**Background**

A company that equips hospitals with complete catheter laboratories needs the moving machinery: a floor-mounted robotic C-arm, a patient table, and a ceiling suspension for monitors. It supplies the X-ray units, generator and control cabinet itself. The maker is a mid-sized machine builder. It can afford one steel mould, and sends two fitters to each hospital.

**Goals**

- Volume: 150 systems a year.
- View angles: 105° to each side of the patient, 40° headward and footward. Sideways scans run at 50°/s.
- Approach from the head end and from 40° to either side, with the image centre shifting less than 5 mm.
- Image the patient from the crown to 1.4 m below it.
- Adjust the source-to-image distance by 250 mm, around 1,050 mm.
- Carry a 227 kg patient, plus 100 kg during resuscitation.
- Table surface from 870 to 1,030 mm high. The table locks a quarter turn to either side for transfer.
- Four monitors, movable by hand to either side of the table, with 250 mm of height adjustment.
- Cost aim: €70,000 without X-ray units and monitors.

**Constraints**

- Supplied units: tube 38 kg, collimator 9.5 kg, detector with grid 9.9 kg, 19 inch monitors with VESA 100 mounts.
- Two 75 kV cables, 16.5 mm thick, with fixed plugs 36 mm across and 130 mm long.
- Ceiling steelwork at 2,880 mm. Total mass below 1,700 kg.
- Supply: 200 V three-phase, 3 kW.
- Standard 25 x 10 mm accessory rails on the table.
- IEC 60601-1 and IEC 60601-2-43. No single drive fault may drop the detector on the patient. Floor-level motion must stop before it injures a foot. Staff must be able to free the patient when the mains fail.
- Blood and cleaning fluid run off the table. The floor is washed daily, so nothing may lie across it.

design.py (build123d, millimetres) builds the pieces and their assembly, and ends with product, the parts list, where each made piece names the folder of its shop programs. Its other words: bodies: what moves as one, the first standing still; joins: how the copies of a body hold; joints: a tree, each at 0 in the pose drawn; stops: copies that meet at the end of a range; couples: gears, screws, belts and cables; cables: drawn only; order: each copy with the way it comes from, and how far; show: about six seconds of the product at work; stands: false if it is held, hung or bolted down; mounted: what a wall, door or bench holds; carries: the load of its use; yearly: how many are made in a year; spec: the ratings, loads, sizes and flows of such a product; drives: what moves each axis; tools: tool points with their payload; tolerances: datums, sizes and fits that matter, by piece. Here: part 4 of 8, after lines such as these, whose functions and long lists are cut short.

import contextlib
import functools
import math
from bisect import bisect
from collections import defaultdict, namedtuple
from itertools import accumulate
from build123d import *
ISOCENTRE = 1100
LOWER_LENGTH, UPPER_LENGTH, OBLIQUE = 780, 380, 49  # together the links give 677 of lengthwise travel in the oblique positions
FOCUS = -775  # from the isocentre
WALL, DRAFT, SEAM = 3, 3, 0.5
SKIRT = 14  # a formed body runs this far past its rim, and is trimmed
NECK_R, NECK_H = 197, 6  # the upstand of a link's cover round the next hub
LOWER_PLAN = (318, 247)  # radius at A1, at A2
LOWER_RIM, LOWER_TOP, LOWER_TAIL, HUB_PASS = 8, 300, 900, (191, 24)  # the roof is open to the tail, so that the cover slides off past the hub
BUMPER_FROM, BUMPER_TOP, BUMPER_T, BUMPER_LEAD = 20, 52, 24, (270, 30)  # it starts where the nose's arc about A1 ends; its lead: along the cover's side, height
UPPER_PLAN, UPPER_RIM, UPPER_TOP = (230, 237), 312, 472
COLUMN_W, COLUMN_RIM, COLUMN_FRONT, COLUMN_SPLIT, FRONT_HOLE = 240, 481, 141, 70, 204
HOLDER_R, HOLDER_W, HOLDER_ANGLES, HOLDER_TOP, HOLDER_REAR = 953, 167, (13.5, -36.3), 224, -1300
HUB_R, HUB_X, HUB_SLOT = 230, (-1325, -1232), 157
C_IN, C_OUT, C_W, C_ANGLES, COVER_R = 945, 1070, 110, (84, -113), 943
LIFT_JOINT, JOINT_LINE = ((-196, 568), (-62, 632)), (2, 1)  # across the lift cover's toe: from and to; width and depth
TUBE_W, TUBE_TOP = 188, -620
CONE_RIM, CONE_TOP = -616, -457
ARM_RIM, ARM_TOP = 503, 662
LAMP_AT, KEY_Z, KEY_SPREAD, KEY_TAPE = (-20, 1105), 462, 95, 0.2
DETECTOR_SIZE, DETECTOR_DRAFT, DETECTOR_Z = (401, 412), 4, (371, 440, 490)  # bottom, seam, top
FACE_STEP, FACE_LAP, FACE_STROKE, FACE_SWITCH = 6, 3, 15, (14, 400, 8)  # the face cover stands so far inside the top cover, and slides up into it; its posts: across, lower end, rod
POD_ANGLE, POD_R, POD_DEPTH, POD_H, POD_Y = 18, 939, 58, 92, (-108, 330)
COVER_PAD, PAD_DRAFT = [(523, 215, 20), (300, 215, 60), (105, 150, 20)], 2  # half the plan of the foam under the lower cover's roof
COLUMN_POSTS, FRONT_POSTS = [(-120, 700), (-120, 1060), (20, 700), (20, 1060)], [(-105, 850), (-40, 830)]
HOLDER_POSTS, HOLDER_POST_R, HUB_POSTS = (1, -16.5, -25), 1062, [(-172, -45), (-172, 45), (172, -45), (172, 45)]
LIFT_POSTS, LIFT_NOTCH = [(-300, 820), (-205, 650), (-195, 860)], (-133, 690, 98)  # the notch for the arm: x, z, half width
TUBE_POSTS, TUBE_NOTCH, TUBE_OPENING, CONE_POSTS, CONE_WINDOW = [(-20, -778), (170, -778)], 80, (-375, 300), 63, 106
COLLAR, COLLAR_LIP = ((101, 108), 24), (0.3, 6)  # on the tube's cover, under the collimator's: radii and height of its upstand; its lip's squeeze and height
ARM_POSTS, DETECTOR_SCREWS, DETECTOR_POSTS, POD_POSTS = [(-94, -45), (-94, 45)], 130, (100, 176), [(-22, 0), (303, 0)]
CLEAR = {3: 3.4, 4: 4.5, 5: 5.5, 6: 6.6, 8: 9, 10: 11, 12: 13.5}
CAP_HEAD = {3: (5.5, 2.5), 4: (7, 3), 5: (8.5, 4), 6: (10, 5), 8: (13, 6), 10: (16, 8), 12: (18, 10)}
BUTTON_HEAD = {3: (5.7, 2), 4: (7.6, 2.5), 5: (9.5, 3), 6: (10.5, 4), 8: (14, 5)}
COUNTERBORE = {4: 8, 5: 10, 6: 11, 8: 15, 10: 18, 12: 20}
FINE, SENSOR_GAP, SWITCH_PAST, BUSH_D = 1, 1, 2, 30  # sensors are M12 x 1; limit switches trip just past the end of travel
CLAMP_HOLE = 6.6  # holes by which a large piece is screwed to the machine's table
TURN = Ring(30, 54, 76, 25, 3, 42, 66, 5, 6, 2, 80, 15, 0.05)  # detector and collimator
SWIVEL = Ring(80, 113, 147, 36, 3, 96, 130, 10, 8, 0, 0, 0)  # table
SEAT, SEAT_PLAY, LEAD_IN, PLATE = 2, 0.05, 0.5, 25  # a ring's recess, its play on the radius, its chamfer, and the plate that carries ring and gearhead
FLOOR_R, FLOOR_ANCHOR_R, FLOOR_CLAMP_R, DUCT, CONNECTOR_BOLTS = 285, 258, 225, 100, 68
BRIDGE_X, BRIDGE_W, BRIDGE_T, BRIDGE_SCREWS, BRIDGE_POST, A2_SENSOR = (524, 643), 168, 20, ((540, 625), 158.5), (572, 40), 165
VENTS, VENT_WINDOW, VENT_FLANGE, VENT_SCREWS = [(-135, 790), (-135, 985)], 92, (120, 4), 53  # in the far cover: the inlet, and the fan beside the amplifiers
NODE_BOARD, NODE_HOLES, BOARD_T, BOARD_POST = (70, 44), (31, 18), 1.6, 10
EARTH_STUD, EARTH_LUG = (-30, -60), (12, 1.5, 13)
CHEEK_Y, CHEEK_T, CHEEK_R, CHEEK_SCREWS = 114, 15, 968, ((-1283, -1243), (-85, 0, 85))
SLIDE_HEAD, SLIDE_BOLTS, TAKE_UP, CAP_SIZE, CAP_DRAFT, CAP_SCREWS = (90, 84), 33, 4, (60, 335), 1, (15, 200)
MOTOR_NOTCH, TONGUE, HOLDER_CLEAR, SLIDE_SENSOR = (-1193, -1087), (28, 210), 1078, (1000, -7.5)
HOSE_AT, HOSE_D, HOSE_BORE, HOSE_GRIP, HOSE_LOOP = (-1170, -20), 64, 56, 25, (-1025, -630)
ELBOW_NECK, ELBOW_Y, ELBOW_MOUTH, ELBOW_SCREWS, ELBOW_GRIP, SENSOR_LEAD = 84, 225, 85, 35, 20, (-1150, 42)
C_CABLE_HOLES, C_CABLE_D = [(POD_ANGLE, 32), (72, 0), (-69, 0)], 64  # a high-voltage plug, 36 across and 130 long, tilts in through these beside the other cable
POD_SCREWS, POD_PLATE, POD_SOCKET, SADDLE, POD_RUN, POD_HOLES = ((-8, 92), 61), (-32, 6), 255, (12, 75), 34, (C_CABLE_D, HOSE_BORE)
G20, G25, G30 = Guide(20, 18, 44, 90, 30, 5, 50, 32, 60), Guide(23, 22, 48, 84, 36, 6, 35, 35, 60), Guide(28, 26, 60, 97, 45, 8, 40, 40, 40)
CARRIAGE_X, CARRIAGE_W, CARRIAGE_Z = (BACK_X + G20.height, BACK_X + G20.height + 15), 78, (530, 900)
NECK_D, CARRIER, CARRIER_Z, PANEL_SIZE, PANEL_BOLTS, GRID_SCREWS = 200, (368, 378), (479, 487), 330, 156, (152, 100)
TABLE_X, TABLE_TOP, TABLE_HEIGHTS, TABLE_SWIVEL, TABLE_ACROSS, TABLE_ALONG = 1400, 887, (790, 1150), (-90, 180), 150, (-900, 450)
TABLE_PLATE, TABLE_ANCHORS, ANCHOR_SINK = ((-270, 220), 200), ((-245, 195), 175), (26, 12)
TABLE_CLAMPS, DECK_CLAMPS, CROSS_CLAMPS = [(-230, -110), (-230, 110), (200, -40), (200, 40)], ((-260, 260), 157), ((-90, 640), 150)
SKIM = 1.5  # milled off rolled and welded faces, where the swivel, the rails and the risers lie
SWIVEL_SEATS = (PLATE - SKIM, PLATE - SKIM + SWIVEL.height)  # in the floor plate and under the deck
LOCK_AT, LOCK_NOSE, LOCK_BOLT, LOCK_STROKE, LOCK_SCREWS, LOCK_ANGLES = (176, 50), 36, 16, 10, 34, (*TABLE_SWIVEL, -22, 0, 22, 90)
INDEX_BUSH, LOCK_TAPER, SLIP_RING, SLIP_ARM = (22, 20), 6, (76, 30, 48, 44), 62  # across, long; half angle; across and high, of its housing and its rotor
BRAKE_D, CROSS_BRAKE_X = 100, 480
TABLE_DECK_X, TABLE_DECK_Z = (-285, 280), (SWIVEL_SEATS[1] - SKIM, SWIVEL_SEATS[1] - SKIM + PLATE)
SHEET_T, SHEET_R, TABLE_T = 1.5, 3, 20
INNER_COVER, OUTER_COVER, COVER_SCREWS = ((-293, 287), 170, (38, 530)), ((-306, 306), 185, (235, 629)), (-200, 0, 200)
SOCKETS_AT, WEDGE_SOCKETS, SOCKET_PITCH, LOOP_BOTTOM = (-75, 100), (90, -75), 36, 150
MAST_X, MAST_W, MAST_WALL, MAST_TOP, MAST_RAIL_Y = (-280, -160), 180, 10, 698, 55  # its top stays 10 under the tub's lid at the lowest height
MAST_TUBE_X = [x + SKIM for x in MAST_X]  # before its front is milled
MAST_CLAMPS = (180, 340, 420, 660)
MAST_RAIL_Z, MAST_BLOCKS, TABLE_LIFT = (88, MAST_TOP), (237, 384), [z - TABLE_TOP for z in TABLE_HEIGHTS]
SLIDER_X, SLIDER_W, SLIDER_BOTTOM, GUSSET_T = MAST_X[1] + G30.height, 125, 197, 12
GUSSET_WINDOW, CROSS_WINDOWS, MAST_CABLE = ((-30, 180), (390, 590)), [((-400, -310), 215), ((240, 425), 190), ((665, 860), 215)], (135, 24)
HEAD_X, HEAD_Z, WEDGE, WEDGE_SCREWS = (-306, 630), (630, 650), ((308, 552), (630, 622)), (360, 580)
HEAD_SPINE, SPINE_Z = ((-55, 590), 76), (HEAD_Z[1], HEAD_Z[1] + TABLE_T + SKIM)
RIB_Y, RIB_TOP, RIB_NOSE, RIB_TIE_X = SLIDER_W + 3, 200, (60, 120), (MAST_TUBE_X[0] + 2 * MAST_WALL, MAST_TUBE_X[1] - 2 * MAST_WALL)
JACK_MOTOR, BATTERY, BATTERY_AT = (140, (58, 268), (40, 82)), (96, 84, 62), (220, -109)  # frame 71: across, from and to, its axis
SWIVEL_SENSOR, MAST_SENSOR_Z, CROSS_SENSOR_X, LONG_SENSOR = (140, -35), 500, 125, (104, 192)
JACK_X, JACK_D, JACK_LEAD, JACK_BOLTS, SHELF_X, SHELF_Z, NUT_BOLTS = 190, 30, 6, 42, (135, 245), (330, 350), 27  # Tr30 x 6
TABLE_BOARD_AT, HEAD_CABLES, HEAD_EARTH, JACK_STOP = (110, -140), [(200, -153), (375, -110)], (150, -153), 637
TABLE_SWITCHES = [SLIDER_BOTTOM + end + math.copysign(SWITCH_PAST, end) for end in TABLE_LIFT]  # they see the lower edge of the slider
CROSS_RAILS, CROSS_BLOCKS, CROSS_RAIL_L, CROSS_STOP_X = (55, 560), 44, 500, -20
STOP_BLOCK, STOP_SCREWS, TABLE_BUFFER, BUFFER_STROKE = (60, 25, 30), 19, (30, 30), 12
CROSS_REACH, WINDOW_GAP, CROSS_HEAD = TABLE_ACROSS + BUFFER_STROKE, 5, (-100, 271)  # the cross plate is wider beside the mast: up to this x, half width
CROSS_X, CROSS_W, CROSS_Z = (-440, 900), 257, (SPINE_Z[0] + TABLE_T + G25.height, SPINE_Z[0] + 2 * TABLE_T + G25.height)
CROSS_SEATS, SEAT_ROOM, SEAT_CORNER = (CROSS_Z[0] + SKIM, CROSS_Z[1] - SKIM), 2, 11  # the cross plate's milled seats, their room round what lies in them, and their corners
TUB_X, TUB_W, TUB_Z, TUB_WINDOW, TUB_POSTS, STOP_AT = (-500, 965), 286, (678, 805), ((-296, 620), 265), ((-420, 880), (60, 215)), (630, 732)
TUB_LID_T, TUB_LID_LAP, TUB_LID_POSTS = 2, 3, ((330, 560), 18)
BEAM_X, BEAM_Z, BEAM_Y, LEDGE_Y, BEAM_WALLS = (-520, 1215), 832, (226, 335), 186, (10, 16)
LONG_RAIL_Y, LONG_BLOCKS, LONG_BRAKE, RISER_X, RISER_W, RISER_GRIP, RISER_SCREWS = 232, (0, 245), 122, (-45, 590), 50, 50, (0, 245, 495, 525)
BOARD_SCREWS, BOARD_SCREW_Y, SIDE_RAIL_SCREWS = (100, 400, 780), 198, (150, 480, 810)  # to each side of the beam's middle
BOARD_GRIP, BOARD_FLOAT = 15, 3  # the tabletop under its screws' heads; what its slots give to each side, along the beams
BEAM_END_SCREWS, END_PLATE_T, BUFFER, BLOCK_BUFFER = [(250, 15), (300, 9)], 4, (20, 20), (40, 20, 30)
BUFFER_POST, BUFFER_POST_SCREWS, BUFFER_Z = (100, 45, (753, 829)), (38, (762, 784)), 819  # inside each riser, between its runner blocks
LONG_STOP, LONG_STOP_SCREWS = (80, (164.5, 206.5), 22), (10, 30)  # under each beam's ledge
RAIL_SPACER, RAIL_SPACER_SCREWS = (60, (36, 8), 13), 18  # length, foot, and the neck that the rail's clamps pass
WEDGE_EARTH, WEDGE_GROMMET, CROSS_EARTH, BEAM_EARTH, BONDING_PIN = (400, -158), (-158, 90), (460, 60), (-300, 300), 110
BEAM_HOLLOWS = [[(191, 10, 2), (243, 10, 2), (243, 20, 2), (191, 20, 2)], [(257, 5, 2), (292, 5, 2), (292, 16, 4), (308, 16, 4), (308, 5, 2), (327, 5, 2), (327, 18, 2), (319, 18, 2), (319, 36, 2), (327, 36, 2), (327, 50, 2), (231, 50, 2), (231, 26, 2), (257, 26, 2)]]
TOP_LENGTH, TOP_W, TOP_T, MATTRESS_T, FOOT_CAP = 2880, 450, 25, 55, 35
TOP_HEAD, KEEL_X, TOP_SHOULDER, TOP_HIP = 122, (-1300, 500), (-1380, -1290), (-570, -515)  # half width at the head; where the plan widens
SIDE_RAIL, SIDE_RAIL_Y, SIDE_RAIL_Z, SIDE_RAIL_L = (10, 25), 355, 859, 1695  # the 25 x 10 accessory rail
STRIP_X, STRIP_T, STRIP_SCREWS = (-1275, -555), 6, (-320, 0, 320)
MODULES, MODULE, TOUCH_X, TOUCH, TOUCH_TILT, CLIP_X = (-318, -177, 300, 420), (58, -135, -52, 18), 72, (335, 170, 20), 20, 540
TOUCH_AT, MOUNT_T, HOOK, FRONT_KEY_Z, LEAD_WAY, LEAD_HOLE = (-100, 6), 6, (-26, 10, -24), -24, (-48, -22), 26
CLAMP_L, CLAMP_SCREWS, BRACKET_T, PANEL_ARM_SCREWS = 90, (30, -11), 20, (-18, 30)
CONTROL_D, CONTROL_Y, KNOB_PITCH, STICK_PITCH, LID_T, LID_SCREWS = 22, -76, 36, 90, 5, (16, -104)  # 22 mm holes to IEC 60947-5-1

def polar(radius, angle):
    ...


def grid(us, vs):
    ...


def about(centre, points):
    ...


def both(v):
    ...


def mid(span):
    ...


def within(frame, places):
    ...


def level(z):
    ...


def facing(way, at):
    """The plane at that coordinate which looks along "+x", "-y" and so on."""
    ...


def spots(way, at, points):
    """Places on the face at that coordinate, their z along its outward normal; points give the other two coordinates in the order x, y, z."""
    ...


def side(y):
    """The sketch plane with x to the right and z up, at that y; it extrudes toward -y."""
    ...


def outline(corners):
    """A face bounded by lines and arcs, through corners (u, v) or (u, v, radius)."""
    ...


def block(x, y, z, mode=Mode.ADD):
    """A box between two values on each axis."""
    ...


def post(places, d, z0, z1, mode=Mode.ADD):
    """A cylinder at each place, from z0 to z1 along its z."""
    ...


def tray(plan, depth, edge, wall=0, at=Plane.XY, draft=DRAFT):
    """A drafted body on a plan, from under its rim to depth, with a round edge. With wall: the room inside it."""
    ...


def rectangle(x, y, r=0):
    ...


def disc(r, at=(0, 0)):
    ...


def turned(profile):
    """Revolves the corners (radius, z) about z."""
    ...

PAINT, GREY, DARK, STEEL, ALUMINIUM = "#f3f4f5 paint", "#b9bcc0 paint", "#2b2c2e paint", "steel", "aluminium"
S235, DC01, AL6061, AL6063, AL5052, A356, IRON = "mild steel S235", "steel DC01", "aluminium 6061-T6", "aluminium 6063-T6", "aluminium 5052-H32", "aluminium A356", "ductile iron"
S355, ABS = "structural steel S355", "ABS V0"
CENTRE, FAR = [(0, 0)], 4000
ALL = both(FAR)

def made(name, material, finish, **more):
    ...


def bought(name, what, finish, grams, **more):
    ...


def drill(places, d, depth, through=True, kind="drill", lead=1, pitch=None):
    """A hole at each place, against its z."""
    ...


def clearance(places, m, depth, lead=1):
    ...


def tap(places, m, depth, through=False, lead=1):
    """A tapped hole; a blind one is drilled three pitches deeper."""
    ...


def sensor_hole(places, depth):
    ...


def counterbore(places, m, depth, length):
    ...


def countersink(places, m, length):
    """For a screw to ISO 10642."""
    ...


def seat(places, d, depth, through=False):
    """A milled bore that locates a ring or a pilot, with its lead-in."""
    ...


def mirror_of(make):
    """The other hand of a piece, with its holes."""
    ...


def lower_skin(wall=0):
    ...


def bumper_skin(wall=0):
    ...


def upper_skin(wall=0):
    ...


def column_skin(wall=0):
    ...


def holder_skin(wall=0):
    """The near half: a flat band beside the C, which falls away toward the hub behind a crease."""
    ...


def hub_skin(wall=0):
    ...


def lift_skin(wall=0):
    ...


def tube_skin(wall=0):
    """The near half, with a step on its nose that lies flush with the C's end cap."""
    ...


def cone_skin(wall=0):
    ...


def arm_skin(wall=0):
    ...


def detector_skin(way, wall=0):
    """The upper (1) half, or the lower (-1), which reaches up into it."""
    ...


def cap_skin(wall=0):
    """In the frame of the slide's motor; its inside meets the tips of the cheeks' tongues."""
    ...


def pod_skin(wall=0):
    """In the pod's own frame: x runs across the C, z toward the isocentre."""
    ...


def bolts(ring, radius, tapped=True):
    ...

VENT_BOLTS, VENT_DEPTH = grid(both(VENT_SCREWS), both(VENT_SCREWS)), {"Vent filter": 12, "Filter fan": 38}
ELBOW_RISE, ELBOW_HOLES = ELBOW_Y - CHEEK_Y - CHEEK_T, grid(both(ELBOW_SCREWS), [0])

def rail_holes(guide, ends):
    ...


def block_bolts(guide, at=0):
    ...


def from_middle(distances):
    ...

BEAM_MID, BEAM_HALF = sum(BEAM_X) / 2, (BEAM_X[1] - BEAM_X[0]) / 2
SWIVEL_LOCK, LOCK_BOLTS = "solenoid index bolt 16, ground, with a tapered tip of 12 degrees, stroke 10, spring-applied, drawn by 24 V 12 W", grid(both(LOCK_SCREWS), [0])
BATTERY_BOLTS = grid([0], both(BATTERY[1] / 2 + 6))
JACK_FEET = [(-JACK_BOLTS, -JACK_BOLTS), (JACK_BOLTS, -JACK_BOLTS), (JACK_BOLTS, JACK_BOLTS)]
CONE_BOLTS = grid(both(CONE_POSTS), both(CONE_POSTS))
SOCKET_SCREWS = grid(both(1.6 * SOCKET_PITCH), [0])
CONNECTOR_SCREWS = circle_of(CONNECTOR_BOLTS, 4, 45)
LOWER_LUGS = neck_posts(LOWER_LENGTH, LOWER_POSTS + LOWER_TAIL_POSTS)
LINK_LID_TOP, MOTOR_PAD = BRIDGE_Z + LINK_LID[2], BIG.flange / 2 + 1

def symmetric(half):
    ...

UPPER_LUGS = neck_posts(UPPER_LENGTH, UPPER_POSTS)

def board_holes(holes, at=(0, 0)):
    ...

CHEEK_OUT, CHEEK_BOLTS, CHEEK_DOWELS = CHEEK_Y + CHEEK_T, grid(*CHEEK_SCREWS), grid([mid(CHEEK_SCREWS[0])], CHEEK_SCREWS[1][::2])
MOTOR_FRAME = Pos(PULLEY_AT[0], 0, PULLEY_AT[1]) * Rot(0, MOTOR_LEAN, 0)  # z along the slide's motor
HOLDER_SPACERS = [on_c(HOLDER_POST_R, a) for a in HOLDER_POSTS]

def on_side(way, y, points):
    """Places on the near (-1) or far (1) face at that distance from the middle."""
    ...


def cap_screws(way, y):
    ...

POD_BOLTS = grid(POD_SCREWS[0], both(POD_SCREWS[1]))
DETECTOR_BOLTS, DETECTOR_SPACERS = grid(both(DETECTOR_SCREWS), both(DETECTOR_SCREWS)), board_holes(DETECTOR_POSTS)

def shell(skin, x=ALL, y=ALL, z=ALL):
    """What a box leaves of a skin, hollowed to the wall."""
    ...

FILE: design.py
def from_seam(cuts):
    """Trims a near half: each cut is a face (x, z) and its depth from the middle."""
    for face, depth in cuts:
        extrude(side(0) * face, depth, (0, -1, 0), mode=Mode.SUBTRACT)


NEAR = (-FAR, -SEAM)
LOWER_SPAN, UPPER_SPAN = (LOWER_RIM, LOWER_TOP + NECK_H), (UPPER_RIM, UPPER_TOP + NECK_H)


BUMPER_PLUG = (Rot(0, 0, -math.degrees(math.acos((LOWER_PLAN[0] - LOWER_PLAN[1]) / LOWER_LENGTH)))
               * spots("+x", LOWER_PLAN[0] - (BUMPER_LEAD[1] - LOWER_RIM + SKIRT) * math.tan(math.radians(DRAFT)), [BUMPER_LEAD])[0])


@made("Lower cover", ABS, PAINT)
def make_lower_cover():
    with BuildPart() as cover:
        shell(lower_skin, x=(-FAR, LOWER_TAIL), z=LOWER_SPAN)
        block((LOWER_LENGTH, FAR), both(HUB_PASS[0]), (LOWER_TOP - HUB_PASS[1], FAR), Mode.SUBTRACT)
        clearance(spots("+z", LOWER_TOP, LOWER_LUGS[:2] + [BRIDGE_POST]), 5, WALL)
        drill([BUMPER_PLUG], 5, WALL)
    return cover.part


@made("Cover pad", "foam", "#e4dfcc plastic")
def make_cover_pad():
    """Rigid polyurethane foam, bonded under the lower cover's roof. It brings a step on the roof down to the link's lid."""
    with BuildPart() as pad:
        extrude(level(LINK_LID_TOP) * symmetric(COVER_PAD), LOWER_TOP - LINK_LID_TOP, taper=PAD_DRAFT)
        add(lower_skin(WALL), mode=Mode.INTERSECT)
    return pad.part


@made("Tail cover", ABS, PAINT)
def make_tail_cover():
    with BuildPart() as cover:
        shell(lower_skin, x=(LOWER_TAIL + 2 * SEAM, FAR), z=LOWER_SPAN)
        clearance(spots("+z", LOWER_TOP, LOWER_LUGS[2:]), 5, WALL)
    return cover.part


SAFETY_EDGE = "self-adhesive rubber safety edge 24 x 44 with a chain of break contacts, 24 V, trips in 2 and gives 18 more"


def bumper(x, y=ALL):
    """Each length is stuck to one cover, and comes off with it. A touch opens the stop loop, and A1 stands still within its 18 of overtravel."""
    with BuildPart() as edge:
        add(bumper_skin())
        block(x, y, (LOWER_RIM, BUMPER_TOP), Mode.INTERSECT)
        add(bumper_skin(BUMPER_T), mode=Mode.SUBTRACT)
    return edge.part


@bought("Bumper", SAFETY_EDGE, "#b9bcc0 rubber", 330, material="rubber EPDM")
def make_bumper():
    return bumper((LOWER_TAIL + 2 * SEAM, FAR))


@bought("Near side bumper", SAFETY_EDGE, "#b9bcc0 rubber", 540, material="rubber EPDM")
def make_near_side_bumper():
    return bumper((BUMPER_FROM, LOWER_TAIL), (0, FAR))


@bought("Far side bumper", SAFETY_EDGE, "#b9bcc0 rubber", 540, material="rubber EPDM")
def make_far_side_bumper():
    return bumper((BUMPER_FROM, LOWER_TAIL), (-FAR, 0))


@made("Upper cover", ABS, PAINT)
def make_upper_cover():
    with BuildPart() as cover:
        shell(upper_skin, x=(-FAR, UPPER_LENGTH - SEAM), z=UPPER_SPAN)
        clearance(spots("+z", UPPER_TOP, UPPER_LUGS[2:]), 5, WALL)
    return cover.part


@made("Upper tail cover", ABS, PAINT)
def make_upper_tail_cover():
    with BuildPart() as cover:
        shell(upper_skin, x=(UPPER_LENGTH + SEAM, FAR), z=UPPER_SPAN)
        clearance(spots("+z", UPPER_TOP, UPPER_LUGS[:2]), 5, WALL)
    return cover.part


@made("Near column cover", ABS, PAINT)
def make_near_column_cover():
    with BuildPart() as cover:
        shell(column_skin, x=(-FAR, COLUMN_SPLIT), y=NEAR, z=(COLUMN_RIM, FAR))
        clearance(on_side(-1, COLUMN_W, COLUMN_POSTS), 5, WALL)
        drill(on_side(-1, COLUMN_W, [LAMP_AT]), 6, WALL)
    return cover.part


def vent_window(at):
    return Pos(*at) * rectangle(both(VENT_WINDOW / 2), both(VENT_WINDOW / 2), 6)


@made("Far column cover", ABS, PAINT)
def make_far_column_cover():
    with BuildPart() as cover:
        mirror_of(make_near_column_cover)
        for at in VENTS:
            extrude(side(COLUMN_W + 1) * vent_window(at), WALL + 2, (0, -1, 0), mode=Mode.SUBTRACT)
            clearance(on_side(1, COLUMN_W, about(at, VENT_BOLTS)), 3, WALL)
    return cover.part


@made("Near front cover", ABS, PAINT)
def make_near_front_cover():
    with BuildPart() as cover:
        shell(column_skin, x=(COLUMN_SPLIT + 2 * SEAM, FAR), y=NEAR, z=(COLUMN_RIM, FAR))
        post(spots("+x", 0, [(0, ISOCENTRE)]), 2 * FRONT_HOLE, 0, 2 * COLUMN_FRONT, Mode.SUBTRACT)
        clearance(spots("+x", COLUMN_FRONT, FRONT_POSTS), 5, WALL)
    return cover.part


@made("Far front cover", ABS, PAINT)
def make_far_front_cover():
    with BuildPart() as cover:
        mirror_of(make_near_front_cover)
    return cover.part


@made("Hub cover", ABS, PAINT)
def make_hub_cover():
    """The near half; the far one is the same, turned over."""
    with BuildPart() as cover:
        shell(hub_skin, x=(HUB_X[0], FAR), y=NEAR)
        block((HOLDER_REAR - 1, 0), both(HUB_SLOT), ALL, Mode.SUBTRACT)
        clearance(spots("+x", HUB_X[1], HUB_POSTS[:2]), 5, WALL)
    return cover.part


HOLDER_CUTS = [(disc(HOLDER_CLEAR), CHEEK_Y), (rectangle(MOTOR_NOTCH, (HOLDER_TOP - 40, HOLDER_TOP + 30)), CHEEK_Y),
               (rectangle((MOTOR_NOTCH[0] + 16, MOTOR_NOTCH[1] - 16), (HOLDER_TOP - 40, HOLDER_TOP + 30)), CHEEK_OUT + 1)]


@made("Near holder cover", ABS, PAINT)
def make_near_holder_cover():
    with BuildPart() as cover:
        shell(holder_skin, x=(HOLDER_REAR, FAR), y=NEAR)
        from_seam(HOLDER_CUTS)
        clearance(on_side(-1, HOLDER_W, HOLDER_SPACERS), 5, WALL)
    return cover.part


@made("Far holder cover", ABS, PAINT)
def make_far_holder_cover():
    with BuildPart() as cover:
        mirror_of(make_near_holder_cover)
        drill(on_side(1, HOLDER_W, [HOSE_AT]), ELBOW_NECK + 4, 20)
    return cover.part


CAP_RIM = Plane(MOTOR_FRAME.inverse() * Pos(0, 0, HOLDER_TOP + 1))
CAP_SEAT = CHEEK_OUT + WALL + (TONGUE[1] - CAP_SCREWS[1] + BUTTON_HEAD[5][0] / 2) * math.tan(math.radians(CAP_DRAFT))


@made("Motor cap", ABS, PAINT)
def make_motor_cap():
    """In the frame of the slide's motor."""
    with BuildPart() as cap:
        shell(cap_skin)
        split(bisect_by=CAP_RIM)
        clearance(within(MOTOR_FRAME.inverse(), cap_screws(-1, CAP_SEAT) + cap_screws(1, CAP_SEAT)), 5, WALL + 0.5)
    return cap.part


@made("Pod saddle", AL6061, ALUMINIUM)
def make_pod_saddle():
    """Lies in the C, and gives the pod's plate a flat seat."""
    t, half = SADDLE
    with BuildPart() as saddle:
        extrude(Plane.YZ * (disc(C_IN, (0, POD_R)) & rectangle(both(half), (-FAR, 0))).face(), t / 2, both=True)
        clearance(spots("+z", 0, grid([0], both(POD_SCREWS[1]))), 6, C_IN - POD_R)
    return saddle.part


@made("Pod plate", AL5052, PAINT)
def make_pod_plate():
    """Takes the hose's elbow, and carries the pod's cover."""
    (start, t), end, half = POD_PLATE, POD_Y[1] - WALL - 1, POD_H - WALL - 1
    with BuildPart() as plate:
        extrude(outline([(start, -half), (end, -half, half - 4), (end, half, half - 4), (start, half)]) - [disc(d / 2, (x, 0)) for x, d in zip((C_CABLE_HOLES[0][1], POD_SOCKET), POD_HOLES)], t)
        clearance(spots("+z", t, POD_BOLTS), 6, t)
        tap(spots("+z", t, POD_POSTS + about((POD_SOCKET, 0), ELBOW_HOLES)), 5, t, True)
    return plate.part


@made("Pod cover", ABS, PAINT)
def make_pod_cover():
    with BuildPart() as cover:
        shell(pod_skin, z=(0, FAR))
        clearance(spots("+z", POD_DEPTH, POD_POSTS), 5, WALL)
    return cover.part


LIFT_CUTS = [(rectangle((LIFT_NOTCH[0], 0), (ARM_RIM - 30, LIFT_NOTCH[1])), LIFT_NOTCH[2])]


@made("Near lift cover", ABS, PAINT)
def make_near_lift_cover():
    with BuildPart() as cover:
        shell(lift_skin, y=NEAR)
        post(on_side(-1, 0, CENTRE), 2 * COVER_R, -1, C_W + 1, Mode.INTERSECT)
        from_seam(LIFT_CUTS)
        with BuildSketch(side(JOINT_LINE[1] - C_W)):  # the toe is formed in one with the cover, and its joint is a routed line
            SlotArc(Edge.make_line(*LIFT_JOINT), JOINT_LINE[0])
        extrude(amount=WALL, mode=Mode.SUBTRACT)
        clearance(on_side(-1, C_W, LIFT_POSTS), 5, WALL)
    return cover.part


@made("Far lift cover", ABS, PAINT)
def make_far_lift_cover():
    with BuildPart() as cover:
        mirror_of(make_near_lift_cover)
    return cover.part


@made("Arm cover", ABS, PAINT)
def make_arm_cover():
    with BuildPart() as cover:
        shell(arm_skin, x=(CARRIAGE_X[1] + 1, FAR), z=(ARM_RIM, FAR))
        clearance(spots("+z", ARM_TOP, ARM_POSTS), 5, WALL)
    return cover.part


KEY_LEAN = (KEY_Z - DETECTOR_Z[1]) * math.tan(math.radians(DETECTOR_DRAFT))
DETECTOR_KEYS = [Rot(0, 0, turn) * Pos(along, KEY_LEAN - size / 2, KEY_Z) * Rot(90 - DETECTOR_DRAFT, 0, 0)
                 for turn, along, size in ((0, 0, DETECTOR_SIZE[1]), (180, 0, DETECTOR_SIZE[1]), (90, -KEY_SPREAD, DETECTOR_SIZE[0]), (90, KEY_SPREAD, DETECTOR_SIZE[0]))]


@made("Detector top cover", ABS, PAINT)
def make_detector_top_cover():
    _, seam, top = DETECTOR_Z
    with BuildPart() as cover:
        shell(functools.partial(detector_skin, 1), z=(seam + SEAM, FAR))
        post(CENTRE, NECK_D + 2, seam, top, Mode.SUBTRACT)
        clearance(spots("+z", top, DETECTOR_BOLTS), 5, WALL)
        drill(DETECTOR_KEYS, 5, WALL)
    return cover.part


@made("Detector face cover", ABS, PAINT)
def make_detector_face_cover():
    bottom, seam, _ = DETECTOR_Z
    with BuildPart() as cover:
        shell(functools.partial(detector_skin, -1), z=(0, seam + FACE_LAP - SEAM))
        clearance(spots("-z", bottom, DETECTOR_SPACERS), 5, WALL)
    return cover.part


TUBE_CUTS = [(rectangle(TUBE_OPENING, (-C_OUT, FOCUS - 60)), C_W - 1)]


@made("Near tube cover", ABS, PAINT)
def make_near_tube_cover():
    with BuildPart() as cover:
        shell(tube_skin, y=NEAR)
        from_seam(TUBE_CUTS)
        post(CENTRE, 2 * TUBE_NOTCH, TUBE_TOP - 40, TUBE_TOP + 30, Mode.SUBTRACT)
        clearance(on_side(-1, TUBE_W, TUBE_POSTS), 5, WALL)
    return cover.part


@made("Far tube cover", ABS, PAINT)
def make_far_tube_cover():
    with BuildPart() as cover:
        mirror_of(make_near_tube_cover)
    return cover.part


TUBE_SEAL = "self-adhesive EPDM seam seal, cut to length"


def tube_seal(x):
    """Closes the seam between the tube's covers against what runs off the table. The far cover squeezes it by a fifth."""
    with BuildPart() as seal:
        shell(tube_skin, x=x, y=(-SEAM, SEAM + 0.25), z=(FOCUS, FAR))
    return seal.part


@bought("Front tube seal", TUBE_SEAL, "white rubber", 3, material="rubber EPDM")
def make_front_tube_seal():
    return tube_seal((TUBE_NOTCH, FAR))


@bought("Rear tube seal", TUBE_SEAL, "white rubber", 3, material="rubber EPDM")
def make_rear_tube_seal():
    return tube_seal((-FAR, -TUBE_NOTCH))


COLLAR_SEAL = "self-adhesive EPDM collar 216 with upstand and lip seal for a shaft of 152, in two halves"


@bought("Near collar", COLLAR_SEAL, "white rubber", 95, material="rubber EPDM")
def make_near_collar():
    """Is stuck round the opening in the tube's cover. Its upstand turns fluid aside, and its lip runs on the collimator's round base. The halves butt with a squeeze."""
    ((inner, outer), high), (squeeze, lip) = COLLAR, COLLAR_LIP
    low, top, edge = TUBE_TOP - 8, TUBE_TOP + high, TUBE_TOP + lip
    with BuildPart() as collar:
        turned([(TUBE_NOTCH + 2, low), (outer, low), (outer - 3, top), (inner, top), (inner, edge), (TURN.outer - squeeze, edge), (TURN.outer - squeeze, edge - 1.5), (TUBE_NOTCH + 2, TUBE_TOP + 2)])
        block(ALL, (-FAR, 0.1), ALL, Mode.INTERSECT)
        add(tube_skin(), mode=Mode.SUBTRACT)
    return collar.part


@bought("Far collar", COLLAR_SEAL, "white rubber", 95, material="rubber EPDM")
def make_far_collar():
    with BuildPart() as collar:
        mirror_of(make_near_collar)
    return collar.part


@made("Collimator cover", ABS, PAINT)
def make_collimator_cover():
    with BuildPart() as cover:
        shell(cone_skin, z=(CONE_RIM, FAR))
        extrude(level(CONE_TOP) * rectangle(both(CONE_WINDOW / 2), both(CONE_WINDOW / 2), 8), -2 * WALL, mode=Mode.SUBTRACT)
        clearance(spots("+z", CONE_TOP, CONE_BOLTS), 5, WALL)
    return cover.part


# ======== The table, x from its swivel axis

DECK_W, HEAD_W = INNER_COVER[1] - SHEET_T, OUTER_COVER[1] - SHEET_T
LOCK_SPOT, LOCK_HOLES = polar(*LOCK_AT), [polar(LOCK_AT[0], LOCK_AT[1] + a) for a in LOCK_ANGLES]
SWIVEL_LEAD = math.degrees(2 * math.asin((LOCK_NOSE + CAP_HEAD[10][0]) / 4 / LOCK_AT[0]))
SWIVEL_STOPS = [polar(LOCK_AT[0], LOCK_AT[1] + end + math.copysign(SWIVEL_LEAD, end)) for end in TABLE_SWIVEL]
JACK_FOOT_BOLTS, NUT_FLANGE_BOLTS = about((JACK_X, 0), JACK_FEET), board_holes((NUT_BOLTS, NUT_BOLTS), (JACK_X, 0))
SLIDER_BOLTS = [(y + across, z) for y in both(MAST_RAIL_Y) for at in MAST_BLOCKS for z, across in block_bolts(G30, at)]

HEAD_BOLTS = [(x + across, y) for x in CROSS_RAILS for at in both(CROSS_BLOCKS) for y, across in block_bolts(G25, at)]
RISER_BOLTS = [bolt for at in (*LONG_BLOCKS, LONG_BRAKE) for bolt in block_bolts(G25, at)]
CROSS_STOPS, STOP_BOLTS = grid([CROSS_STOP_X], both(TABLE_ACROSS + STOP_BLOCK[1] + TABLE_BUFFER[1])), grid(both(STOP_SCREWS), [0])
SLIDER_FRONT, RISER_TOP, TOP_UNDER = SLIDER_X + TABLE_T, BEAM_Z - G25.height, TABLE_TOP - TOP_T
POST_X, POST_Y, BRAKE_LEAD_Z = mid(LONG_BLOCKS), LONG_RAIL_Y - (RISER_W + BUFFER_POST[1]) / 2, mid((RISER_TOP, TUB_Z[1]))
POST_BOLTS, LONG_STOP_BOLTS = grid(both(BUFFER_POST_SCREWS[0]), BUFFER_POST_SCREWS[1]), grid(from_middle(LONG_STOP_SCREWS), [BOARD_SCREW_Y])
BONDING_FRAME = spots("+x", TABLE_DECK_X[1], [(-BONDING_PIN, mid(TABLE_DECK_Z))])[0]


@made("Table floor plate", S235, GREY)
def make_table_floor_plate():
    with BuildPart() as plate:
        extrude(rectangle(TABLE_PLATE[0], both(TABLE_PLATE[1]), 10) - disc(DUCT / 2), PLATE)
        seat(spots("+z", PLATE, CENTRE), 2 * (SWIVEL.outer + SEAT_PLAY), SKIM)
        tap(spots("+z", SWIVEL_SEATS[0], bolts(SWIVEL, SWIVEL.outer_bolts)), SWIVEL.bolt, PLATE - SKIM, True)
        tap(spots("+z", SWIVEL_SEATS[0], CONNECTOR_SCREWS), 5, 12)
        tap(spots("+z", PLATE, SWIVEL_STOPS), SWIVEL.bolt, PLATE, True)
        drill(spots("+z", PLATE, LOCK_HOLES), INDEX_BUSH[0], PLATE, kind="ream")
        drill(spots("+z", PLATE, grid(TABLE_ANCHORS[0], both(TABLE_ANCHORS[1]))), 18, PLATE)
        drill(spots("+z", PLATE, TABLE_CLAMPS), CLAMP_HOLE, PLATE, kind="clamp")
        seat(spots("+z", PLATE, grid(TABLE_ANCHORS[0], both(TABLE_ANCHORS[1]))), *ANCHOR_SINK)  # for M16 cap screws into floor anchors; their heads stand 4 high, under the covers' sweep
    return plate.part


@made("Table deck", S355, GREY)
def make_table_deck():
    under, top = TABLE_DECK_Z
    with BuildPart() as deck:
        extrude(level(under) * (rectangle(TABLE_DECK_X, both(DECK_W), 5) - disc(DUCT / 2)), top - under)
        seat(spots("-z", under, CENTRE), 2 * (SWIVEL.race + SEAT_PLAY), SKIM)
        clearance(spots("+z", top, bolts(SWIVEL, SWIVEL.inner_bolts)), SWIVEL.bolt, top - SWIVEL_SEATS[1])
        drill(spots("+z", top, grid(DECK_CLAMPS[0], both(DECK_CLAMPS[1]))), CLAMP_HOLE, top - under, kind="clamp")
        drill(spots("+z", top, [LOCK_SPOT]), LOCK_NOSE, top - under)
        tap(spots("+z", top, about(LOCK_SPOT, LOCK_BOLTS)), 6, 14)
        tap(spots("+z", top, JACK_FOOT_BOLTS), 8, top - under, True)
        clearance(spots("+z", top, [(SLIP_ARM, 0)]), 4, top - SWIVEL_SEATS[1])
        tap(spots("+z", top, [EARTH_STUD]), 5, 12)
        tap([BONDING_FRAME], 6, 13)
        tap(spots("+z", top, board_holes(NODE_HOLES, TABLE_BOARD_AT)), 3, 8)
        tap(spots("+z", top, about(BATTERY_AT, BATTERY_BOLTS)), 4, 10)
        sensor_hole(spots("+z", top, [polar(*SWIVEL_SENSOR)]), top - under)
        tap([at for way in (-1, 1) for at in on_side(way, DECK_W, grid(COVER_SCREWS, [mid(TABLE_DECK_Z)]))], 5, 12)
    return deck.part


@made("Mast", S355, GREY)
def make_mast():
    """Its front is milled flat for the rails, from above the foot's weld."""
    (rear, front), face, wall = MAST_TUBE_X, MAST_X[1], MAST_WALL - SKIM
    with BuildPart() as mast:
        extrude(level(TABLE_DECK_Z[1]) * (rectangle(MAST_TUBE_X, both(MAST_W / 2), 2 * MAST_WALL) - rectangle((rear + MAST_WALL, front - MAST_WALL), both(MAST_W / 2 - MAST_WALL), MAST_WALL)), MAST_TOP - TABLE_DECK_Z[1])
        block((face, front), ALL, MAST_RAIL_Z, Mode.SUBTRACT)
        tap(spots("+x", face, grid(both(MAST_RAIL_Y), rail_holes(G30, MAST_RAIL_Z))), 8, wall, True)
        sensor_hole(spots("+x", face, grid([0], [*TABLE_SWITCHES, MAST_SENSOR_Z])), wall)
        drill(spots("+x", face, [(0, MAST_CABLE[0])]), MAST_CABLE[1], wall)
        drill(spots("+x", front, grid([0], MAST_CLAMPS)) + spots("-x", rear, grid([0], MAST_CLAMPS)), CLAMP_HOLE, MAST_WALL, kind="clamp")
    return mast.part


@made("Deck rib", S355, GREY)
def make_deck_rib():
    """Carries the mast's moment along the deck to the swivel's ring."""
    foot, (nose, low) = TABLE_DECK_Z[1], RIB_NOSE
    with BuildPart() as rib:
        extrude(side(0) * outline([(MAST_X[0], foot), (nose, foot), (nose, low, 10), (-SWIVEL.inner_bolts, RIB_TOP, 60), (MAST_X[0], RIB_TOP, 10)]), GUSSET_T / 2, both=True)
    return rib.part


@made("Rib tie", S355, GREY)
def make_rib_tie():
    """Joins a rib's top to the mast's side."""
    with BuildPart() as tie:
        extrude(level(RIB_TOP) * rectangle(RIB_TIE_X, both((RIB_Y - MAST_W / 2) / 2)), -GUSSET_T)
    return tie.part


@made("Slider plate", S235, GREY)
def make_slider_plate():
    with BuildPart() as plate:
        extrude(Plane.YZ.offset(SLIDER_X) * rectangle(both(SLIDER_W), (SLIDER_BOTTOM, HEAD_Z[0])), TABLE_T)
        clearance(spots("+x", SLIDER_FRONT, SLIDER_BOLTS), 8, TABLE_T)
    return plate.part


@made("Gusset", S235, GREY)
def make_gusset():
    with BuildPart() as gusset:
        plate = outline([(SLIDER_FRONT, SLIDER_BOTTOM), (SHELF_X[0], SHELF_Z[0] - 20, 60), (SHELF_X[1] + 10, SHELF_Z[0] - 20, 10), (SHELF_X[1] + 30, HEAD_Z[0]), (SLIDER_FRONT, HEAD_Z[0])])
        extrude(side(0) * (plate - rectangle(*GUSSET_WINDOW, 40)), GUSSET_T / 2, both=True)
    return gusset.part


@made("Nut shelf", S235, GREY)
def make_nut_shelf():
    with BuildPart() as shelf:
        extrude(level(SHELF_Z[0]) * (rectangle(SHELF_X, both(SLIDER_W - GUSSET_T)) - disc(23.25, (JACK_X, 0))), TABLE_T)
        countersink(spots("+z", SHELF_Z[1], NUT_FLANGE_BOLTS), 6, TABLE_T)
    return shelf.part


def mast_window(travel):
    """Lets the mast with its rails, and the jack's screw, pass a plate that moves so far to each side."""
    r = JACK_D / 2 + 3 + WINDOW_GAP
    return [rectangle((MAST_X[0] - 5, MAST_X[1] + G30.rail_h + 5), both(MAST_W / 2 + travel + WINDOW_GAP), 8), rectangle((JACK_X - r, JACK_X + r), both(travel + r), r - 1)]


@made("Head plate", S355, GREY)
def make_head_plate():
    under, top = HEAD_Z
    with BuildPart() as plate:
        extrude(level(under) * (rectangle(HEAD_X, both(HEAD_W), 5) - mast_window(0) - [disc(BUSH_D / 2, at) for at in HEAD_CABLES]), top - under)
        clearance(spots("-z", under, HEAD_BOLTS), G25.bolt, top - under)
        clearance(spots("-z", under, [(CROSS_BRAKE_X, 0)]), 8, top - under)
        tap(spots("-z", under, [HEAD_EARTH, WEDGE_EARTH]), 5, 12)
        drill(spots("-z", under, [(CROSS_SENSOR_X, 0)]), 14, top - under)
        tap([at for way in (-1, 1) for at in on_side(way, HEAD_W, grid(COVER_SCREWS + WEDGE_SCREWS, [mid(HEAD_Z)]))], 5, 12)
    return plate.part


@made("Head spine", S355, GREY)
def make_head_spine():
    """Is welded along the head plate. It stiffens the overhang, and lifts the cross slide so that the tub passes the plate's edge with room for a finger."""
    (under, top), (x, half) = SPINE_Z, HEAD_SPINE
    with BuildPart() as spine:
        extrude(level(under) * (rectangle(x, both(half), 10) - mast_window(0)[1]), top - under)
        clearance(spots("+z", top, HEAD_BOLTS), G25.bolt, top - under)
        clearance(spots("+z", top, [(CROSS_BRAKE_X, 0)]), 8, top - under)
        tap(spots("+z", top, about((CROSS_STOP_X, 0), STOP_BOLTS)), 8, top - under, True)
        sensor_hole(spots("+z", top, [(CROSS_SENSOR_X, 0)]), top - under)
    return spine.part


@made("Stop block", S235, "zinc steel")
def make_stop_block():
    """One stands on the head; two hang under the cross plate, and carry its buffers."""
    long, t, high = STOP_BLOCK
    with BuildPart() as part:
        block(both(long / 2), both(t / 2), (0, high))
        countersink(spots("+z", high, STOP_BOLTS), 8, high)
        tap(spots("+y", t / 2, [(0, G25.height / 2)]), 8, t, True)
    return part.part


def channel(span, depth):
    """The section of a sheet bent to a U: its web's outside at v = -depth, and its flanges' ends by v = 0."""
    (a, b), outer = span, SHEET_R + SHEET_T
    return outline([(a, -SEAM), (a, -depth, outer), (b, -depth, outer), (b, -SEAM), (b - SHEET_T, -SEAM), (b - SHEET_T, SHEET_T - depth, SHEET_R), (a + SHEET_T, SHEET_T - depth, SHEET_R), (a + SHEET_T, -SEAM)])


def pedestal_half(cover, screws_z):
    span, half, (bottom, top) = cover
    extrude(level(bottom) * channel(span, half), top - bottom)
    post(on_side(-1, half, grid(COVER_SCREWS, [screws_z])), CLEAR[5], -SHEET_T, 0, Mode.SUBTRACT)


WEDGE_SLOPE = Vector(WEDGE[1][0] - WEDGE[0][0], 0, WEDGE[1][1] - WEDGE[0][1])
WEDGE_FLOOR = Plane((WEDGE[0][0], 0, WEDGE[0][1]), (0, 1, 0), WEDGE_SLOPE.cross(Vector(0, -1, 0))).location  # y runs up the slope, and z points out
BASE_SOCKET_FRAME, WEDGE_SOCKET_FRAME = spots("+x", INNER_COVER[0][1], [SOCKETS_AT])[0], WEDGE_FLOOR * Pos(*WEDGE_SOCKETS[::-1])


def socket_holes(frame):
    post(within(frame, [Pos(u, 0) for u in (-SOCKET_PITCH, 0, SOCKET_PITCH)]), 22.5, -SHEET_T, 0, Mode.SUBTRACT)
    post(within(frame, spots("+z", 0, SOCKET_SCREWS)), CLEAR[3], -SHEET_T, 0, Mode.SUBTRACT)


@made("Near base cover", DC01, PAINT)
def make_near_base_cover():
    with BuildPart() as cover:
        pedestal_half(INNER_COVER, mid(TABLE_DECK_Z))
        socket_holes(BASE_SOCKET_FRAME)
        post([BONDING_FRAME], 13, 0, INNER_COVER[0][1] - TABLE_DECK_X[1], Mode.SUBTRACT)
    return cover.part


@made("Far base cover", DC01, PAINT)
def make_far_base_cover():
    with BuildPart() as half:
        pedestal_half(INNER_COVER, mid(TABLE_DECK_Z))
    with BuildPart() as cover:
        mirror(half.part, Plane.XZ)
    return cover.part


@made("Pedestal cover", DC01, PAINT)
def make_pedestal_cover():
    """One half of the sleeve that rises with the head plate; a lip of its web is screwed to the plate's edge."""
    span, half, (bottom, top) = OUTER_COVER
    with BuildPart() as cover:
        block((span[0] + 8, span[1] - 8), (-half, SHEET_T - half), (top, HEAD_Z[1]))
        pedestal_half(OUTER_COVER, mid(HEAD_Z))
    return cover.part


@made("Wedge cover", DC01, PAINT)
def make_wedge_cover():
    """Closes the underside of the head plate's overhang. Its floor slopes."""
    (x0, z0), half = WEDGE[0], OUTER_COVER[1]
    with BuildPart() as cover:
        along = Plane((x0, 0, z0), (0, 1, 0), WEDGE_SLOPE)
        extrude(along * (Pos(0, HEAD_Z[1] - z0 + 20) * channel(both(half), HEAD_Z[1] - z0 + 20)).face(), WEDGE_SLOPE.length)
        block(ALL, ALL, (HEAD_Z[1], FAR), Mode.SUBTRACT)
        extrude(side(0) * outline([(x0, z0 + 6), (x0, HEAD_Z[1]), (0, HEAD_Z[1]), (0, z0 + 6)]), half, both=True, mode=Mode.SUBTRACT)
        for way in (-1, 1):
            post(on_side(way, half, grid(WEDGE_SCREWS, [mid(HEAD_Z)])), CLEAR[5], -SHEET_T, 0, Mode.SUBTRACT)
        socket_holes(WEDGE_SOCKET_FRAME)
        post([WEDGE_FLOOR * Pos(*WEDGE_GROMMET)], 6, -SHEET_T, 0, Mode.SUBTRACT)
    return cover.part


def tub_posts(way):
    return grid(TUB_POSTS[0], [way * y for y in TUB_POSTS[1]])


def cross_seats():
    """The plans of the cross plate's milled faces: underneath for both rails and the brake's track, on top for the risers."""
    rails = [Pos(x, 0) * rectangle(both(G25.rail_w / 2 + SEAT_ROOM), both(CROSS_W + SEAT_CORNER + SEAT_ROOM), SEAT_CORNER) for x in CROSS_RAILS]
    track = Pos(CROSS_BRAKE_X, 0) * rectangle(both(BRAKE_D / 2 + SEAT_ROOM), both(CROSS_REACH + BRAKE_D / 2 + SEAT_ROOM), SEAT_CORNER)
    riser = rectangle((RISER_X[0] - SEAT_CORNER, RISER_X[1] + SEAT_CORNER), (LONG_RAIL_Y - RISER_W / 2 - SEAT_ROOM, CROSS_HEAD[1] + SEAT_CORNER), SEAT_CORNER)
    return [*rails, track], [riser, mirror(riser, Plane.XZ)]


@made("Cross plate", S355, GREY)
def make_cross_plate():
    under, top = CROSS_Z
    notch = rectangle((STOP_AT[0] - 30, STOP_AT[0] + 30), (-FAR, 35 - CROSS_W), 10)
    neck, wide = CROSS_HEAD
    plan = symmetric([(CROSS_X[1], CROSS_W, 20), (neck + 40, CROSS_W, 20), (neck, wide, 20), (CROSS_X[0], wide, 20)])
    with BuildPart() as plate:
        extrude(level(under) * (plan - mast_window(CROSS_REACH) - notch - [rectangle(x, both(y), 30) for x, y in CROSS_WINDOWS]), top - under)
        for z, plans in zip((under, CROSS_SEATS[1]), cross_seats()):
            for seat_plan in plans:
                extrude(level(z) * seat_plan, SKIM, (0, 0, 1), mode=Mode.SUBTRACT)
        tap(spots("-z", CROSS_SEATS[0], grid(CROSS_RAILS, rail_holes(G25, both(CROSS_RAIL_L / 2)))), G25.bolt, 14)
        tap(spots("-z", under, [bolt for at in CROSS_STOPS for bolt in about(at, STOP_BOLTS)]), 8, top - under, True)
        tap(spots("-z", under, tub_posts(-1) + tub_posts(1)), 5, 11)
        clearance(spots("-z", under, grid(RISER_SCREWS, both(LONG_RAIL_Y))), 8, top - under)
        tap(spots("+z", top, [CROSS_EARTH]), 5, 12)
        drill(spots("+z", top, grid(CROSS_CLAMPS[0], both(CROSS_CLAMPS[1]))), CLAMP_HOLE, top - under, kind="clamp")
    return plate.part


@made("Riser", AL6061, ALUMINIUM)
def make_riser():
    """Carries two runner blocks and the brake between them, and brings their moment to both cross rails."""
    with BuildPart() as riser:
        block(RISER_X, both(RISER_W / 2), (foot := CROSS_SEATS[1], RISER_TOP))
        counterbore(spots("-z", foot, RISER_BOLTS), G25.bolt, RISER_TOP - foot - RISER_GRIP, RISER_TOP - foot)
        tap(spots("-z", foot, grid(RISER_SCREWS, [0])), 8, 18)
        tap(spots("+z", RISER_TOP, grid(TUB_LID_POSTS[0], both(TUB_LID_POSTS[1]))), 5, 11)
        tap([at for way in (-1, 1) for at in on_side(way, RISER_W / 2, about((POST_X, 0), POST_BOLTS))], 8, 17)
    return riser.part


@made("Buffer post", AL6061, ALUMINIUM)
def make_buffer_post():
    """The far one, about its middle. It carries a buffer for each end of the top's travel and the top's read head, and passes the brake's lead.
    The two posts' buffers take 40 J at either end, with 3.3 kN each."""
    long, wide, (under, top) = BUFFER_POST
    head = [(LONG_SENSOR[0] - POST_X, LONG_SENSOR[1] - POST_Y)]
    with BuildPart() as part:
        block(both(long / 2), both(wide / 2), (under, top))
        clearance(on_side(-1, wide / 2, POST_BOLTS), 8, wide)
        drill(on_side(-1, wide / 2, [(0, BRAKE_LEAD_Z)]), 10, wide)
        tap(spots("+x", long / 2, [(0, BUFFER_Z)]) + spots("-x", -long / 2, [(0, BUFFER_Z)]), 6, 9)
        drill(spots("-z", under, head), 14, top - under - 25, False, "flat")
        sensor_hole(spots("+z", top, head), 25)
    return part.part


@made("Length stop", S235, "zinc steel")
def make_length_stop():
    """Hangs under a beam's ledge, and meets a buffer; about its middle, and from the beam's underside."""
    long, y, high = LONG_STOP
    with BuildPart() as part:
        block(both(long / 2), y, (-high, 0))
        countersink(spots("-z", -high, LONG_STOP_BOLTS), 6, high)
    return part.part


@functools.cache
def tub_skin(wall=0):
    return tray(rectangle(TUB_X, both(TUB_W), 25), TUB_Z[1] - TUB_Z[0], 10, wall, facing("-z", TUB_Z[1]))


STOP_FRAME = Pos(STOP_AT[0], (TUB_Z[1] - STOP_AT[1]) * math.tan(math.radians(DRAFT)) - TUB_W, STOP_AT[1]) * Rot(90 + DRAFT, 0, 0)


def tub_half(way):
    """Covers the cross slide from below, and comes off to its side."""
    shell(tub_skin, y=(way * SEAM, way * FAR), z=(0, TUB_Z[1] - SEAM))
    extrude(level(TUB_Z[0]) * rectangle(TUB_WINDOW[0], both(TUB_WINDOW[1]), 8), WALL, mode=Mode.SUBTRACT)
    clearance(spots("-z", TUB_Z[0], tub_posts(way)), 5, WALL)


@made("Near tub", ABS, PAINT)
def make_near_tub():
    with BuildPart() as tub:
        tub_half(-1)
        drill([STOP_FRAME], CONTROL_D + 0.3, WALL)
    return tub.part


@made("Far tub", ABS, PAINT)
def make_far_tub():
    with BuildPart() as tub:
        tub_half(1)
    return tub.part


TUB_LID_BOLTS = grid(TUB_LID_POSTS[0], both(LONG_RAIL_Y + TUB_LID_POSTS[1]))


@made("Tub lid", AL5052, PAINT)
def make_tub_lid():
    """Laps over the tub's rim, and keeps hands and fluids out of it wherever the top stands. Only the runner blocks and the buffers' posts pass it."""
    lap, half = TUB_LID_LAP, G25.block_w / 2 + 1.5
    blocks = (LONG_BLOCKS[0] - G25.block_l / 2 - 1.5, LONG_BLOCKS[1] + G25.block_l / 2 + 1.5)
    with BuildPart() as lid:
        plan = rectangle((TUB_X[0] - lap, TUB_X[1] + lap), both(TUB_W + lap), 25 + lap)
        windows = [rectangle(blocks, (y - half, y + half), 2) for y in both(LONG_RAIL_Y)] + [Pos(POST_X, y) * rectangle(*(both(v / 2 + 1.5) for v in BUFFER_POST[:2]), 1) for y in both(POST_Y)]
        extrude(level(TUB_Z[1]) * (plan - windows - [disc(CLEAR[5] / 2, at) for at in TUB_LID_BOLTS]), TUB_LID_T)
    return lid.part


BEAM_H, LEDGE_Z = TABLE_TOP - BEAM_Z, TOP_UNDER - BEAM_Z
LONG_STOPS = both((TABLE_ALONG[1] - TABLE_ALONG[0] + BUFFER_POST[0] + LONG_STOP[0]) / 2 + BLOCK_BUFFER[2])
SIDE_RAIL_BOLTS = [x + u for x in from_middle(SIDE_RAIL_SCREWS) for u in both(RAIL_SPACER_SCREWS)]
TOP_HOLES, TOP_SLOTS = (grid([BEAM_MID + x for x in from_middle(xs)], both(BOARD_SCREW_Y)) for xs in (BOARD_SCREWS[:1], BOARD_SCREWS[1:]))


def beam_section():
    """A hollow extrusion with a ledge for the tabletop: y, and z from its underside."""
    inner, outer = BEAM_Y
    return (outline([(LEDGE_Y, 0, 1), (outer, 0, 3), (outer, BEAM_H, 3), (inner, BEAM_H, 1), (inner, LEDGE_Z), (LEDGE_Y, LEDGE_Z, 1)]) - [outline(h) for h in BEAM_HOLLOWS]).face()


@made("Top beam", AL6063, PAINT)
def make_top_beam():
    """The far one, about its middle; the near one is the same, turned round."""
    with BuildPart() as beam:
        extrude(Plane.YZ * beam_section(), BEAM_HALF, both=True)
        tap(spots("-z", 0, grid(rail_holes(G25, both(BEAM_HALF)), [LONG_RAIL_Y]) + [bolt for x in LONG_STOPS for bolt in about((x, 0), LONG_STOP_BOLTS)]), 6, BEAM_WALLS[0], True)
        tap(spots("-z", 0, [BEAM_EARTH]), 5, 11)
        tap(spots("+z", LEDGE_Z, grid(from_middle(BOARD_SCREWS), [BOARD_SCREW_Y])), 6, BEAM_WALLS[0], True)
        tap(spots("+y", BEAM_Y[1], grid(SIDE_RAIL_BOLTS, [SIDE_RAIL_Z - BEAM_Z])), 8, BEAM_WALLS[1], True)
        tap(spots("+x", BEAM_HALF, BEAM_END_SCREWS) + spots("-x", -BEAM_HALF, BEAM_END_SCREWS), 6, 16)
    return beam.part


@made("Beam end plate", AL5052, PAINT)
def make_beam_end_plate():
    with BuildPart() as plate:
        extrude(Plane.YZ * (rectangle(BEAM_Y, (0, BEAM_H), 3) - [disc(CLEAR[6] / 2, at) for at in BEAM_END_SCREWS]), END_PLATE_T / 2, both=True)
    return plate.part


FOOT_BOLTS = [(way * y, BEAM_Z + z) for way in (-1, 1) for y, z in BEAM_END_SCREWS]


@made("Foot cap", AL6061, PAINT)
def make_foot_cap():
    with BuildPart() as cap:
        extrude(side(0) * rectangle((BEAM_X[1], BEAM_X[1] + FOOT_CAP), (BEAM_Z, TABLE_TOP), 3), BEAM_Y[1], both=True)
        countersink(spots("+x", BEAM_X[1] + FOOT_CAP, FOOT_BOLTS), 6, FOOT_CAP)
    return cap.part


TOP_X = (BEAM_X[1] - TOP_LENGTH, BEAM_X[1])
STRIP_BOLTS = grid([mid(STRIP_X) + x for x in STRIP_SCREWS], [TABLE_TOP - TOP_T / 2])


@bought("Tabletop", "X-ray tabletop 450 x 2880, carbon-fibre shell on a foam core, 0.8 mm aluminium equivalent, with bonded inserts", "#222325 plastic", 12000)
def make_tabletop():
    """One shell, deeper along its middle; a composites works lays it up to this outline. Its screws bear on bonded inserts, under the mattress:
    the middle ones locate it, and the others stand in slots, which take up its scatter and the beams' growth with warmth."""
    with BuildPart() as top:
        extrude(level(TOP_UNDER) * symmetric([(TOP_X[1], TOP_W / 2), (TOP_SHOULDER[1], TOP_W / 2, 20), (TOP_SHOULDER[0], TOP_HEAD, 30), (TOP_X[0], TOP_HEAD, 20)]), TOP_T)
        extrude(level(TOP_UNDER - TOP_T) * symmetric([(KEEL_X[1], LEDGE_Y - 2), (TOP_HIP[0], LEDGE_Y - 2, 400), (KEEL_X[0], TOP_HEAD / 2, 40)]), TOP_T)
        counterbore(spots("+z", TABLE_TOP, TOP_HOLES), 6, TOP_T - BOARD_GRIP, TOP_T)
        for wide, deep in ((CLEAR[6], TOP_T), (COUNTERBORE[6], TOP_T - BOARD_GRIP)):
            with BuildSketch(*spots("+z", TABLE_TOP, TOP_SLOTS)):
                SlotCenterToCenter(2 * BOARD_FLOAT, wide)
            extrude(amount=-deep, mode=Mode.SUBTRACT)
        tap(on_side(-1, TOP_W / 2, STRIP_BOLTS) + on_side(1, TOP_W / 2, STRIP_BOLTS), 5, 16)
    return top.part


@made("Mattress", "foam", "#2a2a2b rubber")
def make_mattress():
    wide, narrow, head = BEAM_Y[1] - 2, TOP_W / 2 + 3, TOP_HEAD + 3
    with BuildPart() as mattress:
        plan = symmetric([(TOP_X[1] + FOOT_CAP - 10, wide, 20), (TOP_HIP[1], wide, 20), (TOP_HIP[0], narrow, 20), (TOP_SHOULDER[1], narrow, 20), (TOP_SHOULDER[0], head, 20), (TOP_X[0], head, 20)])
        extrude(level(TABLE_TOP) * plan, MATTRESS_T, taper=1)
        fillet(mattress.faces().sort_by(Axis.Z)[-1].edges(), 6)
    return mattress.part


@made("Edge strip", AL6061, PAINT)
def make_edge_strip():
    with BuildPart() as strip:
        block(STRIP_X, both(STRIP_T / 2), (TOP_UNDER, TABLE_TOP))
        countersink(on_side(-1, STRIP_T / 2, STRIP_BOLTS), 5, STRIP_T)
    return strip.part


@made("Side rail", "stainless steel 304", "stainless steel")
def make_side_rail():
    thick, high = SIDE_RAIL
    with BuildPart() as rail:
        block(both(SIDE_RAIL_L / 2), both(thick / 2), both(high / 2))
        countersink(on_side(1, thick / 2, grid(SIDE_RAIL_BOLTS, [0])), 8, thick)
    return rail.part


RAIL_STANDOFF = SIDE_RAIL_Y - SIDE_RAIL[0] / 2 - BEAM_Y[1]


def spacer_section():
    """A tee: its foot lies on the beam at v = 0, and its neck carries the rail."""
    _, (wide, t), neck = RAIL_SPACER
    half = [(wide / 2, 0), (wide / 2, t, 1), (neck / 2, t, 1), (neck / 2, RAIL_STANDOFF)]
    return outline(half + [(-u, *rest) for u, *rest in half[::-1]])


@made("Rail spacer", AL6061, ALUMINIUM)
def make_rail_spacer():
    """Two screws M8 hold it shut against 50 N m about the rail, which stress its neck with 30 MPa."""
    with BuildPart() as spacer:
        extrude(Plane.YZ * spacer_section(), RAIL_SPACER[0] / 2, both=True)
        clearance(spots("+z", RAIL_STANDOFF, grid(both(RAIL_SPACER_SCREWS), [0])), 8, RAIL_STANDOFF)
    return spacer.part


# ======== Tableside controls: each stands about the middle of the near side rail

CLAMP_BOLTS = grid(both(CLAMP_SCREWS[0]), CLAMP_SCREWS[1:])
LID_TOP, LEAN = MODULE[3] + LID_T, math.tan(math.radians(DRAFT))
FRONT_KEY, TOUCH_FRAME = Pos(0, MODULE[1] + (MODULE[3] - FRONT_KEY_Z) * LEAN, FRONT_KEY_Z) * Rot(90 + DRAFT, 0, 0), Pos(0, *TOUCH_AT) * Rot(TOUCH_TILT, 0, 0)
PANEL_ARM_BOLTS = grid([0], PANEL_ARM_SCREWS)


def hook_section(*more):
    """Slides onto the 25 x 10 rail. The modules' leads pass before it."""
    (thick, high), (front, back, under) = SIDE_RAIL, HOOK
    body = rectangle((front, back), (under, MODULE[3]), 2)
    return ((body + list(more) if more else body) - rectangle((-thick / 2, thick / 2 + 0.3), (-high / 2 - 0.4, high / 2)) - rectangle((0, FAR), both(7)) - disc(LEAD_HOLE / 2, LEAD_WAY)).face()


def rail_hook(length, *more):
    """A screw from below clamps it."""
    extrude(Plane.YZ * hook_section(*more), length / 2, both=True)
    tap(spots("-z", HOOK[2], CENTRE), 5, -HOOK[2] - SIDE_RAIL[1] / 2, True)


@made("Rail clamp", AL6063, ALUMINIUM)
def make_rail_clamp():
    with BuildPart() as clamp:
        rail_hook(CLAMP_L)
        tap(spots("+z", MODULE[3], CLAMP_BOLTS), 6, 18)
    return clamp.part


def lid_bolts(half):
    return grid(both(half - LID_SCREWS[0]), LID_SCREWS[1:])


def front_keys(xs):
    return [Pos(x, 0, 0) * FRONT_KEY for x in xs]


@functools.cache
def module_skin(wall=0, half=MODULE[0]):
    _, front, under, top = MODULE
    return tray(rectangle(both(half), (1 - HOOK[0], -front), 12), top - under, 7, wall, facing("-z", top))
